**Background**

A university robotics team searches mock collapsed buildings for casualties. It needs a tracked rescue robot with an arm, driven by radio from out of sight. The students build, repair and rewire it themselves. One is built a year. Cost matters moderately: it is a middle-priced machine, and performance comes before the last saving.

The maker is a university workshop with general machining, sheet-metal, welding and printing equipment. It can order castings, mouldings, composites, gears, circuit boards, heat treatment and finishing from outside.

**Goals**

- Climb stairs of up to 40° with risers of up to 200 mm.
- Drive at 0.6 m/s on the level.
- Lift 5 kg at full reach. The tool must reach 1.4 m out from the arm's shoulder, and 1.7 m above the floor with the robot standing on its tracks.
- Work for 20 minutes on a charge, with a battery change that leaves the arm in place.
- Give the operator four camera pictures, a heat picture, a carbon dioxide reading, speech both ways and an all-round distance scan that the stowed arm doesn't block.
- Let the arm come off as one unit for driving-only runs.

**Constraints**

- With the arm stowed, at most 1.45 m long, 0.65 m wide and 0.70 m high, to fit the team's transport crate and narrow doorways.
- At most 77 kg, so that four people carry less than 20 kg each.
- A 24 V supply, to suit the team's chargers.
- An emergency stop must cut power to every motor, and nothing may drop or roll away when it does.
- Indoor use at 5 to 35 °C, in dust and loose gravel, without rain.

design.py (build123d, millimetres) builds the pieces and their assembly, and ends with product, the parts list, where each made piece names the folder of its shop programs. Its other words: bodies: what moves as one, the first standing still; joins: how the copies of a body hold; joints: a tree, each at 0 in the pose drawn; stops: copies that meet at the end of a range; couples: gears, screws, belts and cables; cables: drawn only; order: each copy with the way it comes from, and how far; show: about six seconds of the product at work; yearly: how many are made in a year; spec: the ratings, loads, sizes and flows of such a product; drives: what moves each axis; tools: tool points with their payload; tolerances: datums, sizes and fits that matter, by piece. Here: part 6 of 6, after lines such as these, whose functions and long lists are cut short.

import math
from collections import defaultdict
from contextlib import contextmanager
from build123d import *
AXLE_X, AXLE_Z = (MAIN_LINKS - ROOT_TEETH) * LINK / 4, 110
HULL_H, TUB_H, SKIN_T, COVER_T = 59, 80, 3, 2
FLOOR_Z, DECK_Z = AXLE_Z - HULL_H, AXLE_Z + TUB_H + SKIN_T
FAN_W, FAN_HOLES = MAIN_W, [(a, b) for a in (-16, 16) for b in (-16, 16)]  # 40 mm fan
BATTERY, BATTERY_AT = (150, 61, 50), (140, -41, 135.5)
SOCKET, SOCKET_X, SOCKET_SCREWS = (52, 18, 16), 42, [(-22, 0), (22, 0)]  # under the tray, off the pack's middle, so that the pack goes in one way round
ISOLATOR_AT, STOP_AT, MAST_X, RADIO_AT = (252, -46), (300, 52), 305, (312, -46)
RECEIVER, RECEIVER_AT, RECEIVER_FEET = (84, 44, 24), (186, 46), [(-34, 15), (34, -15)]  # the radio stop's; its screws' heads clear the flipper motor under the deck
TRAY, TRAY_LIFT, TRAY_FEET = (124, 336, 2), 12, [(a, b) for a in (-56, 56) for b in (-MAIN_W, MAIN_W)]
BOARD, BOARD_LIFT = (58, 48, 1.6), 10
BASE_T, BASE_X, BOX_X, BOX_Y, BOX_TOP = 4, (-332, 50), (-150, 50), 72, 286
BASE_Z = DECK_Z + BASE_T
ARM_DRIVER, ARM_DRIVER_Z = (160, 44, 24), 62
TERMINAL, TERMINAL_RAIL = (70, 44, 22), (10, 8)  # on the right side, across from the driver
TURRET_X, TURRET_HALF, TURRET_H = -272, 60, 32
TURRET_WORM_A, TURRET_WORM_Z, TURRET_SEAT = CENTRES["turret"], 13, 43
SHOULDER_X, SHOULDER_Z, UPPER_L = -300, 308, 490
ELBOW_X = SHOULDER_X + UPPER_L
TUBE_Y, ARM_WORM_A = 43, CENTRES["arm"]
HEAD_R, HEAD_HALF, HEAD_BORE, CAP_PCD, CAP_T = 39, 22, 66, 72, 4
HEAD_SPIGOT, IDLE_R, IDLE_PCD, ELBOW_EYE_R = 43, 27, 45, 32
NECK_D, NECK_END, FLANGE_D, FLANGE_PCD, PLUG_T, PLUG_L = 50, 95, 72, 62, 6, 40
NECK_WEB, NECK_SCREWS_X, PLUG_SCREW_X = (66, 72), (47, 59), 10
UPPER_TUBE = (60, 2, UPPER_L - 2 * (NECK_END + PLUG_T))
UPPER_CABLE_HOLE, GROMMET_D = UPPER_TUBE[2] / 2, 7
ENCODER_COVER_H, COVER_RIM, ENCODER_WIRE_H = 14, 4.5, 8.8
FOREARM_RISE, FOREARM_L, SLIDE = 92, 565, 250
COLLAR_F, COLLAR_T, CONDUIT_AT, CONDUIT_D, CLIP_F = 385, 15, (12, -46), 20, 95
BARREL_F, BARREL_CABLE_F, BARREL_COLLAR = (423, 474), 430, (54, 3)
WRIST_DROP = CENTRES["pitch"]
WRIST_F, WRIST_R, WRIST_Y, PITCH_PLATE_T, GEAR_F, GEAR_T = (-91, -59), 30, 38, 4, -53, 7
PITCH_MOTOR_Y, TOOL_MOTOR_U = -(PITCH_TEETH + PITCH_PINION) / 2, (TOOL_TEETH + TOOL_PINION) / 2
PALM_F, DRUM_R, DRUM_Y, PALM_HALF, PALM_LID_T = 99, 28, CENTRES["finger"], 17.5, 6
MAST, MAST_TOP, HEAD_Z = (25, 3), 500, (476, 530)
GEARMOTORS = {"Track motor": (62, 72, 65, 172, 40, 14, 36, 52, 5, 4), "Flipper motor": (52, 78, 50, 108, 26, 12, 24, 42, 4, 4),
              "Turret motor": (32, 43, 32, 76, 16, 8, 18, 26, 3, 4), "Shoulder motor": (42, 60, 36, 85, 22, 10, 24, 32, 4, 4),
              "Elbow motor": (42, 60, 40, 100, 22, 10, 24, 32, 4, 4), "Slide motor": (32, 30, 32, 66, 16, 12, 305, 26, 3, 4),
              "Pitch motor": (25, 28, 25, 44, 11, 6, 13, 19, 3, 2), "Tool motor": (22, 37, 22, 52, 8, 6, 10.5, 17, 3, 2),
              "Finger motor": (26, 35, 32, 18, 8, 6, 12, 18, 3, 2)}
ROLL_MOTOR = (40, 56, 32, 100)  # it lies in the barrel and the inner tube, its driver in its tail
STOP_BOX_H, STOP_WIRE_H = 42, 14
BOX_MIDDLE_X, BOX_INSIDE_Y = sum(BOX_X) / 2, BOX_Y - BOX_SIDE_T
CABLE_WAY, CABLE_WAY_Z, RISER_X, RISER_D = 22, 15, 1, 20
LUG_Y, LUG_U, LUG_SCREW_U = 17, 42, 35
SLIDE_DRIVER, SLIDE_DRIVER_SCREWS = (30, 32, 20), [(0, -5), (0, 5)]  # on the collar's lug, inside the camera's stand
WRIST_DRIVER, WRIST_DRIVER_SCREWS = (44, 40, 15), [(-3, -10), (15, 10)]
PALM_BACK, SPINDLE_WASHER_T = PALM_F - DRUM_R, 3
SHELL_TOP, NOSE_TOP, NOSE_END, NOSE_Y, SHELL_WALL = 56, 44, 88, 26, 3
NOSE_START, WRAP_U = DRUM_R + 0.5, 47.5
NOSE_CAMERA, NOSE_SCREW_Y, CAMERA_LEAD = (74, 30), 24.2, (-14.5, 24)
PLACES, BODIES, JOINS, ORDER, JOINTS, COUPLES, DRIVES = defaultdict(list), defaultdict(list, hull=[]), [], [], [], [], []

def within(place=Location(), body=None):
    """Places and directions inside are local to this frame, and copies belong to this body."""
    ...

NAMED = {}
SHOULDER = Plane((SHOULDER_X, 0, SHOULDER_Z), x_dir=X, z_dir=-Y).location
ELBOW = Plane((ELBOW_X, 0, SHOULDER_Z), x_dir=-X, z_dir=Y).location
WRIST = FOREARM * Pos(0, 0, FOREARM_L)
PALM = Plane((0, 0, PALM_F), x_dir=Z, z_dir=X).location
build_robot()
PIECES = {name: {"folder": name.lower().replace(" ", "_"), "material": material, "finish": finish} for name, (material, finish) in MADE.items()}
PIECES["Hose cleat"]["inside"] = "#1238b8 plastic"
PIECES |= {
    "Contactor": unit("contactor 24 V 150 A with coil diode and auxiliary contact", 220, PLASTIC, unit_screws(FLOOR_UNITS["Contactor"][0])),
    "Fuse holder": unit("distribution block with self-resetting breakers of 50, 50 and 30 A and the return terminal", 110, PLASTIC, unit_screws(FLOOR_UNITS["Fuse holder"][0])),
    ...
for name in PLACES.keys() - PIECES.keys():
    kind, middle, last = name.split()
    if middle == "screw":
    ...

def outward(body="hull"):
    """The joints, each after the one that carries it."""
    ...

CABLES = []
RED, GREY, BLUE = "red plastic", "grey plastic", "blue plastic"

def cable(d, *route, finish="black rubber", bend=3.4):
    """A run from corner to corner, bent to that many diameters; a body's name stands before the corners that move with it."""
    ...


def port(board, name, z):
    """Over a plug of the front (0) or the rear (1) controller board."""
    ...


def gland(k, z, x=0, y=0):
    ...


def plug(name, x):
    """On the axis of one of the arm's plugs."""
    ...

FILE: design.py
def wire_power():
    socket_x, socket_z = BATTERY_AT[0] + SOCKET_X, BATTERY_AT[2] - COVER_T - SOCKET[2] / 2
    cable(6, (socket_x + SOCKET[0] / 2, -41, socket_z), (226, -41, socket_z), (226, -41, 179), (242, -41, 179), finish=RED)  # battery socket to isolator
    cable(6, (244, -53, 166), (224, -54, 166), (224, -52, 92), (202, -44, 92), finish=RED)  # isolator to contactor
    cable(6, (socket_x + 5, BATTERY_AT[1] + SOCKET[1] / 2, socket_z), (socket_x + 5, 24, socket_z), (socket_x + 5, 24, 101))  # battery socket to the return terminal
    cable(9, (180, -12, 75), (180, -2, 75), finish=RED)  # contactor to the breakers
    cable(5, (158, -42, 57), (69, -42, 57), (69, -42, 100), (37, -42, 100), finish=RED)  # contactor's input stud to the converter
    cable(9, (165, 8, 101), (165, 8, 138), (0, 8, 138), (0, 128, 138), (-105, 128, 130), (-105, 163, 130), finish=RED)  # breakers to the right drivers
    cable(9, (179, 3, 101), (179, -1, 149), (20, -1, 149), (20, -128, 140), (105, -128, 130), (105, -163, 130), finish=RED)  # and to the left
    for turn in (Location(), Rot(0, 0, 180)):
        with within(turn):
            cable(7, (-80, 168, 106), (80, 168, 106), finish=RED)  # on to the track's driver
            cable(7, (78.5, 138, 106), (40, 138, 106), (40, 174, 140), (80, 174, 140))  # track motor
            cable(6, (17, 42, 158), (-3, 42, 158), (-3, 140, 158), (-45, 174, 140), (-80, 174, 140))  # flipper motor
            cable(2, (154, -FAN_W, AXLE_Z), (125, -FAN_W, AXLE_Z), (125, -163, AXLE_Z))  # fan
    cable(4, (-37, -34, 82), (-63.5, -34, 82), (-63.5, -125, 82), (-50, -125, 82), finish=RED)  # 12 V to the computer
    cable(4, (37, -34, 82), (63.5, -34, 82), (63.5, -64, 82), (50, -64, 82), finish=RED)  # to the video server
    cable(4, (-37, -26, 76), (-63.5, -26, 78), (-63.5, 135, 83), (-50, 135, 83), finish=RED)  # to the switch, which feeds the serial servers
    receiver_x, wire_z = RECEIVER_AT[0] + RECEIVER[0] / 2, DECK_Z + STOP_WIRE_H
    cable(3, (STOP_AT[0] - 11, STOP_AT[1], wire_z), (receiver_x, STOP_AT[1], wire_z))  # stop button to the radio stop's receiver
    cable(3, (receiver_x, 34, wire_z), (243, 34, wire_z), (240, 20, 232), gland(3, 232, -1, 2.5), gland(3, 72, -1, 2.5), (216, -20, 72), (202, -20, 72))  # and on to the contactor


def wire_signals():
    top = FLOOR_Z + TRAY_LIFT + TRAY[2] + BOARD_LIFT + BOARD[2]
    for board, name, *run in (
            (1, "supply", 95, (18, -19, 95)), (0, "supply", 97, (-33, -19, 97)),
            (1, "serial", 92, (34, 45, 92)), (0, "serial", 129, (-12, 84, 129), (-12, 84, 117)),
            (1, "track", 122, (56, 36, 122), (56, 178, 122), (80, 178, 122)), (0, "track", 122, (-56, -10, 122), (-56, -178, 122), (-80, -178, 122)),
            (1, "flipper", 112, (24, 40, 112), (-58, 40, 112), (-58, 178, 124), (-80, 178, 124)), (0, "flipper", 108, (-22, 16, 108), (58, 16, 108), (58, -178, 120), (80, -178, 120)),
            (1, "encoder", 98, (69, -7, 98), (69, -7, 55), (212, -7, 55), (214, -40, 60), (AXLE_X - 29, -40, 60)),
            (0, "encoder", 90, (-69, 12, 90), (-69, 22, 55), (-205, 40, 55), (29 - AXLE_X, 40, 55)),
            (1, "spare", 90, (70, 2, 90), (70, -20, 55), (158, -22, 55)), (0, "spare", 104, (-70, 0, 104), (-70, 0, 55), (-158, 0, 55))):
        cable(3, port(board, name, top), port(board, name, run[0]), *run[1:], finish=GREY)
    for run in ([(-50, -110, 71), (-63.5, -110, 71), (-63.5, 120, 71), (-50, 120, 71)],  # network: computer, video server and serial servers
                [(50, -76, 71), (63.5, -76, 71), (63.5, 120, 71), (50, 120, 71)],
                [(20, 84, 117), (20, 84, 131), (20, 118, 131), (20, 118, 91)],
                [(34, 56, 117), (34, 56, 131), (34, 112, 131), (34, 112, 91)]):
        cable(4, *run, finish=BLUE)
    cable(4, (50, 110, 80), (63.5, 110, 80), (63.5, 68, 80), (70, 50, 78), (70, 42, 55), (208, 42, 55), gland(3, 66, 1, -2), gland(3, 240, 1, -2), (270, -40, 240), (RADIO_AT[0] - 17, RADIO_AT[1], 225))  # access point
    cable(4, (50, 130, 87), (63.5, 130, 87), (63.5, 70, 90), (71, 60, 82), (71, 54, 55), (212, 52, 55), (230, 14, 55), (MAST_X, 0, 70), (MAST_X, 0, HEAD_Z[1]))  # scanner, up the mast
    for y, hanging in ((-2, [(284, -22, 262), (292, -14, 330), (294, -16, 440), (268, -40, 458), (254, -48, 500), (256, -46, 548), (275, -46, 548)]),
                       (2, [(292, -22, 240), (334, -20, 226), (336, -6, 270), (321, -4, 330), (322, -4, 410), (342, -6, 446), (346, -22, 480), (358, -32, 504), (358, -30, 530), (358, -14, 530)])):  # mast cameras
        cable(4, (50, -62 + 2 * y, 122), (70, -62 + 2 * y, 122), (70, -60 + 2 * y, 55), (205, -58 + 2 * y, 55), (222, -14 + 2 * y, 80), (228, -13 + 2 * y, 128), gland(4, 150, 0, y), gland(4, 236, 0, y), *hanging)
    video, control, power = (plug(name, BOX_X[1] + 70) for name in ("video", "control", "power"))
    cable(6, video, (140, *video[1:]), gland(0, 246), gland(0, 163), (42, 5, 163), (42, -70, 160), (42, -70, 131))  # arm video and sound
    cable(7, control, (150, *control[1:]), gland(1, control[2]), gland(1, 161), (138, 12, 172), (-24, 10, 172), (-24, 56, 150), (-24, 56, 117))  # arm control
    cable(9, power, (135, *power[1:]), (160, -8, power[2]), gland(2, power[2]), gland(2, 101))  # arm power


def wire_arm():
    riser, way_z, tube_z, arm_z = TURRET_X + RISER_X, BASE_Z + CABLE_WAY_Z, SHOULDER_Z + ARM_WORM_A, SHOULDER_Z + FOREARM_RISE
    hole_x, reach = SHOULDER_X + NECK_END + PLUG_T + UPPER_CABLE_HOLE, {name: NECK_WEB[1] + sum(GEARMOTORS[name][1:4:2]) for name in ("Shoulder motor", "Elbow motor")}
    shoulder_tail, elbow_tail = SHOULDER_X + reach["Shoulder motor"], ELBOW_X - reach["Elbow motor"]
    driver_y, terminal_y, unit_z = ARM_DRIVER[2] - BOX_INSIDE_Y, BOX_INSIDE_Y - TERMINAL[2], BASE_Z + ARM_DRIVER_Z
    terminal_x, terminal_low = BOX_MIDDLE_X + TERMINAL[0] / 2, unit_z - TERMINAL[1] / 2
    cable(7, plug("power", 36), plug("power", 0), (0, driver_y, 253), finish=RED)  # power plug to the driver
    cable(6, plug("control", 36), plug("control", 8), (-14, 0, 270), (-14, driver_y, 270))  # control plug to the driver
    cable(7, (-34, driver_y, unit_z), (-34, terminal_y, unit_z), finish=RED)  # 24 V and CAN on to the terminal
    cable(5, plug("video", 36), plug("video", 20), (4, 58, 250), (terminal_x, 58, 250))  # video plug to the terminal
    cable(5, (-88, TURRET_WORM_A, 210), (-50, TURRET_WORM_A, 210), (-50, 0, 244), (-50, driver_y, 244))  # turret motor

    def up_the_post(y, d, run_z):
        """From the box under the turret's wheel, up the post, and round a slack loop into the gap between the tubes."""
        return [(-125, y, way_z), (-175, y, way_z), (-222, y, DECK_Z + d / 2 + 0.2), (riser, y, DECK_Z + d / 2 + 0.2), "turret", (riser, y, 346), (-220, y, 346), (-220, y, 258),
                "shoulder", (-166, y, 258), (-166, y, run_z)]

    low, high = tube_z - 7, tube_z + 7
    cable(5, (-95, -45, 250), (-95, -6.7, 245), *up_the_post(-6.7, 5, low), (hole_x - 2, -3, low), (hole_x - 2, -TUBE_Y, low), (shoulder_tail, -TUBE_Y, low))  # shoulder motors
    cable(4, "shoulder", (shoulder_tail, -TUBE_Y, high), (hole_x - 5, -TUBE_Y, high), (hole_x - 5, TUBE_Y, high), (shoulder_tail, TUBE_Y, high))  # from the left one to the right
    cable(5, (-70, -45, 272), (-70, 8, 262), (-100, 8, 222), *up_the_post(6.7, 5, low), (hole_x - 4, 3, low), (hole_x - 4, TUBE_Y, low), (elbow_tail, TUBE_Y, low))  # elbow motor
    conduit_x = ELBOW_X + IDLE_R + 4
    cable(8, (-26, terminal_y + 8, terminal_low), (-26, terminal_y + 8, way_z), (-26, 0, way_z), *up_the_post(0, 8, tube_z)[1:], (hole_x - 8, 0, tube_z), (hole_x + 16, -TUBE_Y, tube_z), (conduit_x, -TUBE_Y, tube_z), bend=3.15)  # trunk
    for frame, motor in ((SHOULDER, "Shoulder motor"), (ELBOW, "Elbow motor")):
        with within(frame, "shoulder"):
            w, start, under = TUBE_Y + HEAD_HALF + CAP_T + ENCODER_WIRE_H, NECK_END + PLUG_T, ARM_WORM_A - UPPER_TUBE[0] / 2 - 1.5
            hole = start + UPPER_CABLE_HOLE
            cable(2.5, (20, 0, w), (50, 0, w), (75, under - 7.5, TUBE_Y + 10), (start + 4, under - 6.5, TUBE_Y), (start + 24, under, TUBE_Y), (hole - 28, under, TUBE_Y), (hole, under - 13.5, TUBE_Y),
                  (hole, under + 17.5, TUBE_Y), (reach[motor], under + 17.5, TUBE_Y))  # joint encoder
    ear_y, ear_z, mouth = CONDUIT_AT[1], arm_z + CONDUIT_AT[0], ELBOW_X - COLLAR_F
    cable(CONDUIT_D, "shoulder", (conduit_x, -TUBE_Y, tube_z), (278, -TUBE_Y, tube_z), "elbow", (278, -48, 442), (180, -48, 434), (120, ear_y, ear_z), (mouth + 2, ear_y, ear_z), bend=20)  # conduit
    with within(Pos(0, 0, arm_z), "elbow"):
        u, front, middle = CONDUIT_AT[0], mouth - COLLAR_T, LUG_U + SLIDE_DRIVER[2] / 2
        nose, tail = (mouth - COLLAR_T / 2 + s * SLIDE_DRIVER[0] / 2 for s in (-1, 1))
        cable(8, (mouth, ear_y, u), (front - 35, ear_y, u), (front - 35, -6, middle), (nose, -6, middle), bend=30)  # the trunk's end, to the slide driver
        cable(3, (tail, -10, middle + 4), (tail + 26, -10, middle + 4), (tail + 26, -6, 97), (mouth + 12.5, -6, 97), bend=30)  # arm camera
        cable(3, (tail, 0, middle - 7), (tail + 14, 0, middle - 7), (tail + 22, 30, 14), (-152, 28, -9), (-133, 26, -9.5))  # limit switches
        cable(3, (-115, 26, -9.5), (113, 26, -9.5))
        cable(5, (tail, -8, middle - 5), (tail + 30, -8, middle - 5), (-110, 24, 16), (120, 24, 16), (146, 31, 12), (246, 32, 12), (286, 27, 4), (286, 0, -11), (258, 0, -11))  # slide motor and its encoder
        cable(8, (tail, 9, middle + 2), (tail + 30, 9, middle + 2), (-105, 48, -7), (45, 48, -7),
              "slide", (45, 48, 56), (-100, 56, 47), (-226, 70, 24), "wrist roll", (-252, 46, 6), (-272, 46, 6), bend=30)  # the slide's loop, with slack for the roll
    with within(WRIST, "slide"):
        lead_f = BARREL_CABLE_F - FOREARM_L
        cable(4, (0, ROLL_MOTOR[2] / 2, lead_f), (0, 50, lead_f), (27, 67, lead_f - 28))  # roll motor, from a moulded tee in the slide's loop
        cable(3, "wrist roll", (26, 46, -84), (38, 46, -84), (36, -22, -88), (30, PITCH_MOTOR_Y, -126), (GEARMOTORS["Pitch motor"][2] / 2 - 1, PITCH_MOTOR_Y, -126))  # pitch motor
        wrap_u, sleeve_f = WRAP_U - WRIST_DROP, PALM_BACK - SHELL_WALL - 11
        cable(13, "wrist roll", (18, WRIST_Y + WRIST_DRIVER[2], -92), (26, 114, -88), "wrist pitch", (46, 102, 0), "tool roll", (wrap_u + 4, 0, 30), (wrap_u, 0, sleeve_f), bend=30)  # spiral wrap, in a free arc to the gripper
        cable(10, "tool roll", (wrap_u, 0, sleeve_f), (wrap_u, 0, PALM_BACK - SHELL_WALL), finish=GREY)  # its end sleeve
    with within(WRIST * Pos(-WRIST_DROP, 0, 0) * PALM, "tool roll"):
        cable(2.5, (-DRUM_R, 0, WRAP_U + 3), (-20, 4, WRAP_U + 3), (-6, 7, WRAP_U), (14, 9.4, 40.4), (32, 9.4, 40.4), (42, 13.6, 33), (52, 13.6, 31), (56, 10.5, 31))  # tool motor
        cable(2, (-DRUM_R, -2.4, WRAP_U + 2), (-6, -7, WRAP_U), (14, -9.4, 40.4), (32, -9.4, 40.4), (42, -14, 33), (52, *CAMERA_LEAD), (65, *CAMERA_LEAD))  # nose camera
        for d, side, drop, y, u, *run in ((3, 1, 2, 9.7, 21.8, (44, 16.5, 13), (58, 16.5, 6), (67, 14, 4)),  # finger motor
                                          (2, 1, -3, 6.8, 19, (39, 12.5, 9), (42, 16.5, 0), (54, 15, -18), (66, 11, -20), (68, 11, -23.5)),  # lamp
                                          (2, -1, 2, 9.7, 21.8, (44, -16.5, 12), (52, -16.5, -12), (64, -12, -18), (66, -10, -21.5)),  # thermal camera
                                          (2.5, -1, -3, 7, 19.2, (39, -12.5, 9), (41, -16.5, 0), (41, -15, -14), (41, -12, -25.5))):  # gas sensor, microphone and speaker
            cable(d, (-DRUM_R, side * (2.4 if drop > 0 else 1.4), WRAP_U - (0.6 if drop > 0 else 3)), (-17, side * 4, WRAP_U - (2 if drop > 0 else 3.5)), (drop - 8, side * 13.3, 42), (drop, side * 13.3, 24), (drop + 9, side * y, u), (35, side * y, u), *run)


wire_power()
wire_signals()
wire_arm()


product = {
    "name": "Tracked rescue robot with four flippers and a folding arm",
    "yearly": 1,
    "pieces": {name: PIECES[name] for name in PLACES},
    "bodies": dict(BODIES),
    "joins": JOINS,
    "joints": outward(),
    "stops": [{"joint": "slide", "at": at, "between": NAMED["slide stop"]} for at in (0, SLIDE)],
    "couples": COUPLES,
    "drives": DRIVES,
    "tools": [{"on": "Palm-1", "at": NAMED["tool point"], "payload_kg": 5}],
    # Rails: 22.2 V, 150 A at most (the pack's protection board), from the battery's socket through the isolator to the contactor, whose coil lies in series with the stop button and the radio stop's receiver.
    #   Behind it three self-resetting breakers: 50 A for each side's two drivers (28 A, 70 A for seconds; 2 x 6 mm2), and 30 A for the arm (2 x 6 mm2, 40 A plug).
    #   A 10 A fuse in the lead from the contactor's input stud feeds that coil, and the receiver and the converter, which stay on.
    #   12 V 8 A: computer; video server, and from it the mast cameras; switch, and from it serial servers, access point and scanner.
    #   5 V 3 A: boards, encoders and inertial unit. Past the contactor each lead is a twin or multicore cable drawn as one round run, its plugs left out
    # Track motors (17 A, 45 A peak) and flipper motors (11 A, 25 A peak): one 30 A motor driver each, in the sponsons; encoder and brake in the motor's cable.
    #   Every brake is held open by its driver, so it closes when the contactor drops.
    # Controller boards: the front one commands the right track and the front flippers, and reads the front shaft's encoder and the inertial unit; the rear one commands the left track
    #   and the rear flippers, and reads the rear shaft's encoder and the contactor's auxiliary contact. Serial servers: three RS-232 lines on four ports (both boards and the arm driver).
    # Fans: the flipper drivers' 12 V outputs. Arm: power, control (one RS-232 line) and video with sound through the three plugs.
    # Arm driver, in the box: turret motor (5 A), the two shoulder motors in series (10 A) and the elbow motor (10 A), with their brakes and encoders; it is master of the arm's CAN bus.
    # Trunk, from the arm terminal (15 A fuse) through turret, upper arm and conduit to the slide driver: 2 x 1.5 mm2 for 24 V (12 A at most), a screened CAN pair and four 1.3 mm coaxial lines
    #   (two video, microphone, speaker), which lay up to 7.2 mm in its 8 mm sheath. The slide's loop carries the same on to the wrist, less one video line.
    # Slide driver, on the collar: slide motor (5 A) with its encoder, both limit switches, 12 V for the arm camera. The roll motor has its driver and brake output built in, and takes 24 V and CAN (4 cores).
    # Wrist driver: pitch motor (3 A), and through the spiral wrap (30 cores of 0.14 and 0.25 mm2) tool and finger motors (1 A), 12 V for nose camera and lamp, 5 V for thermal camera and gas sensor, whose readings go onto the bus.
    # Video channels: 1 side camera, 2 rear camera, 3 arm camera, 4 nose or thermal camera, by the wrist driver's switch.
    "cables": CABLES,
    # The dowel holes of floor and gear cases are reamed through both pieces, clamped to their wall; each pair is marked and stays together.
    "tolerances": {"together": [[piece, wall] for piece in ("Floor", "Worm bracket") for wall in ("Left wall", "Right wall")]},
    "order": ORDER,
    "show": [{"move": {"front flippers": -5}, "seconds": 0.5},  # the arm unfolds only with these down
             {"move": {"shoulder": 80, "elbow": 70, "left track": 180, "right track": -180}, "seconds": 2},
             {"move": {"turret": 40, "slide": 150, "wrist pitch": -50, "fingers": 60, "rear flippers": 40}, "seconds": 1.5},
             {"move": {"wrist roll": 90, "tool roll": -90, "fingers": -10}, "seconds": 1.5},
             {"move": {"shoulder": 100, "elbow": 120, "turret": -30}, "seconds": 1.5}],
    "spec": {"grams": 77000, "volts": 24},
}
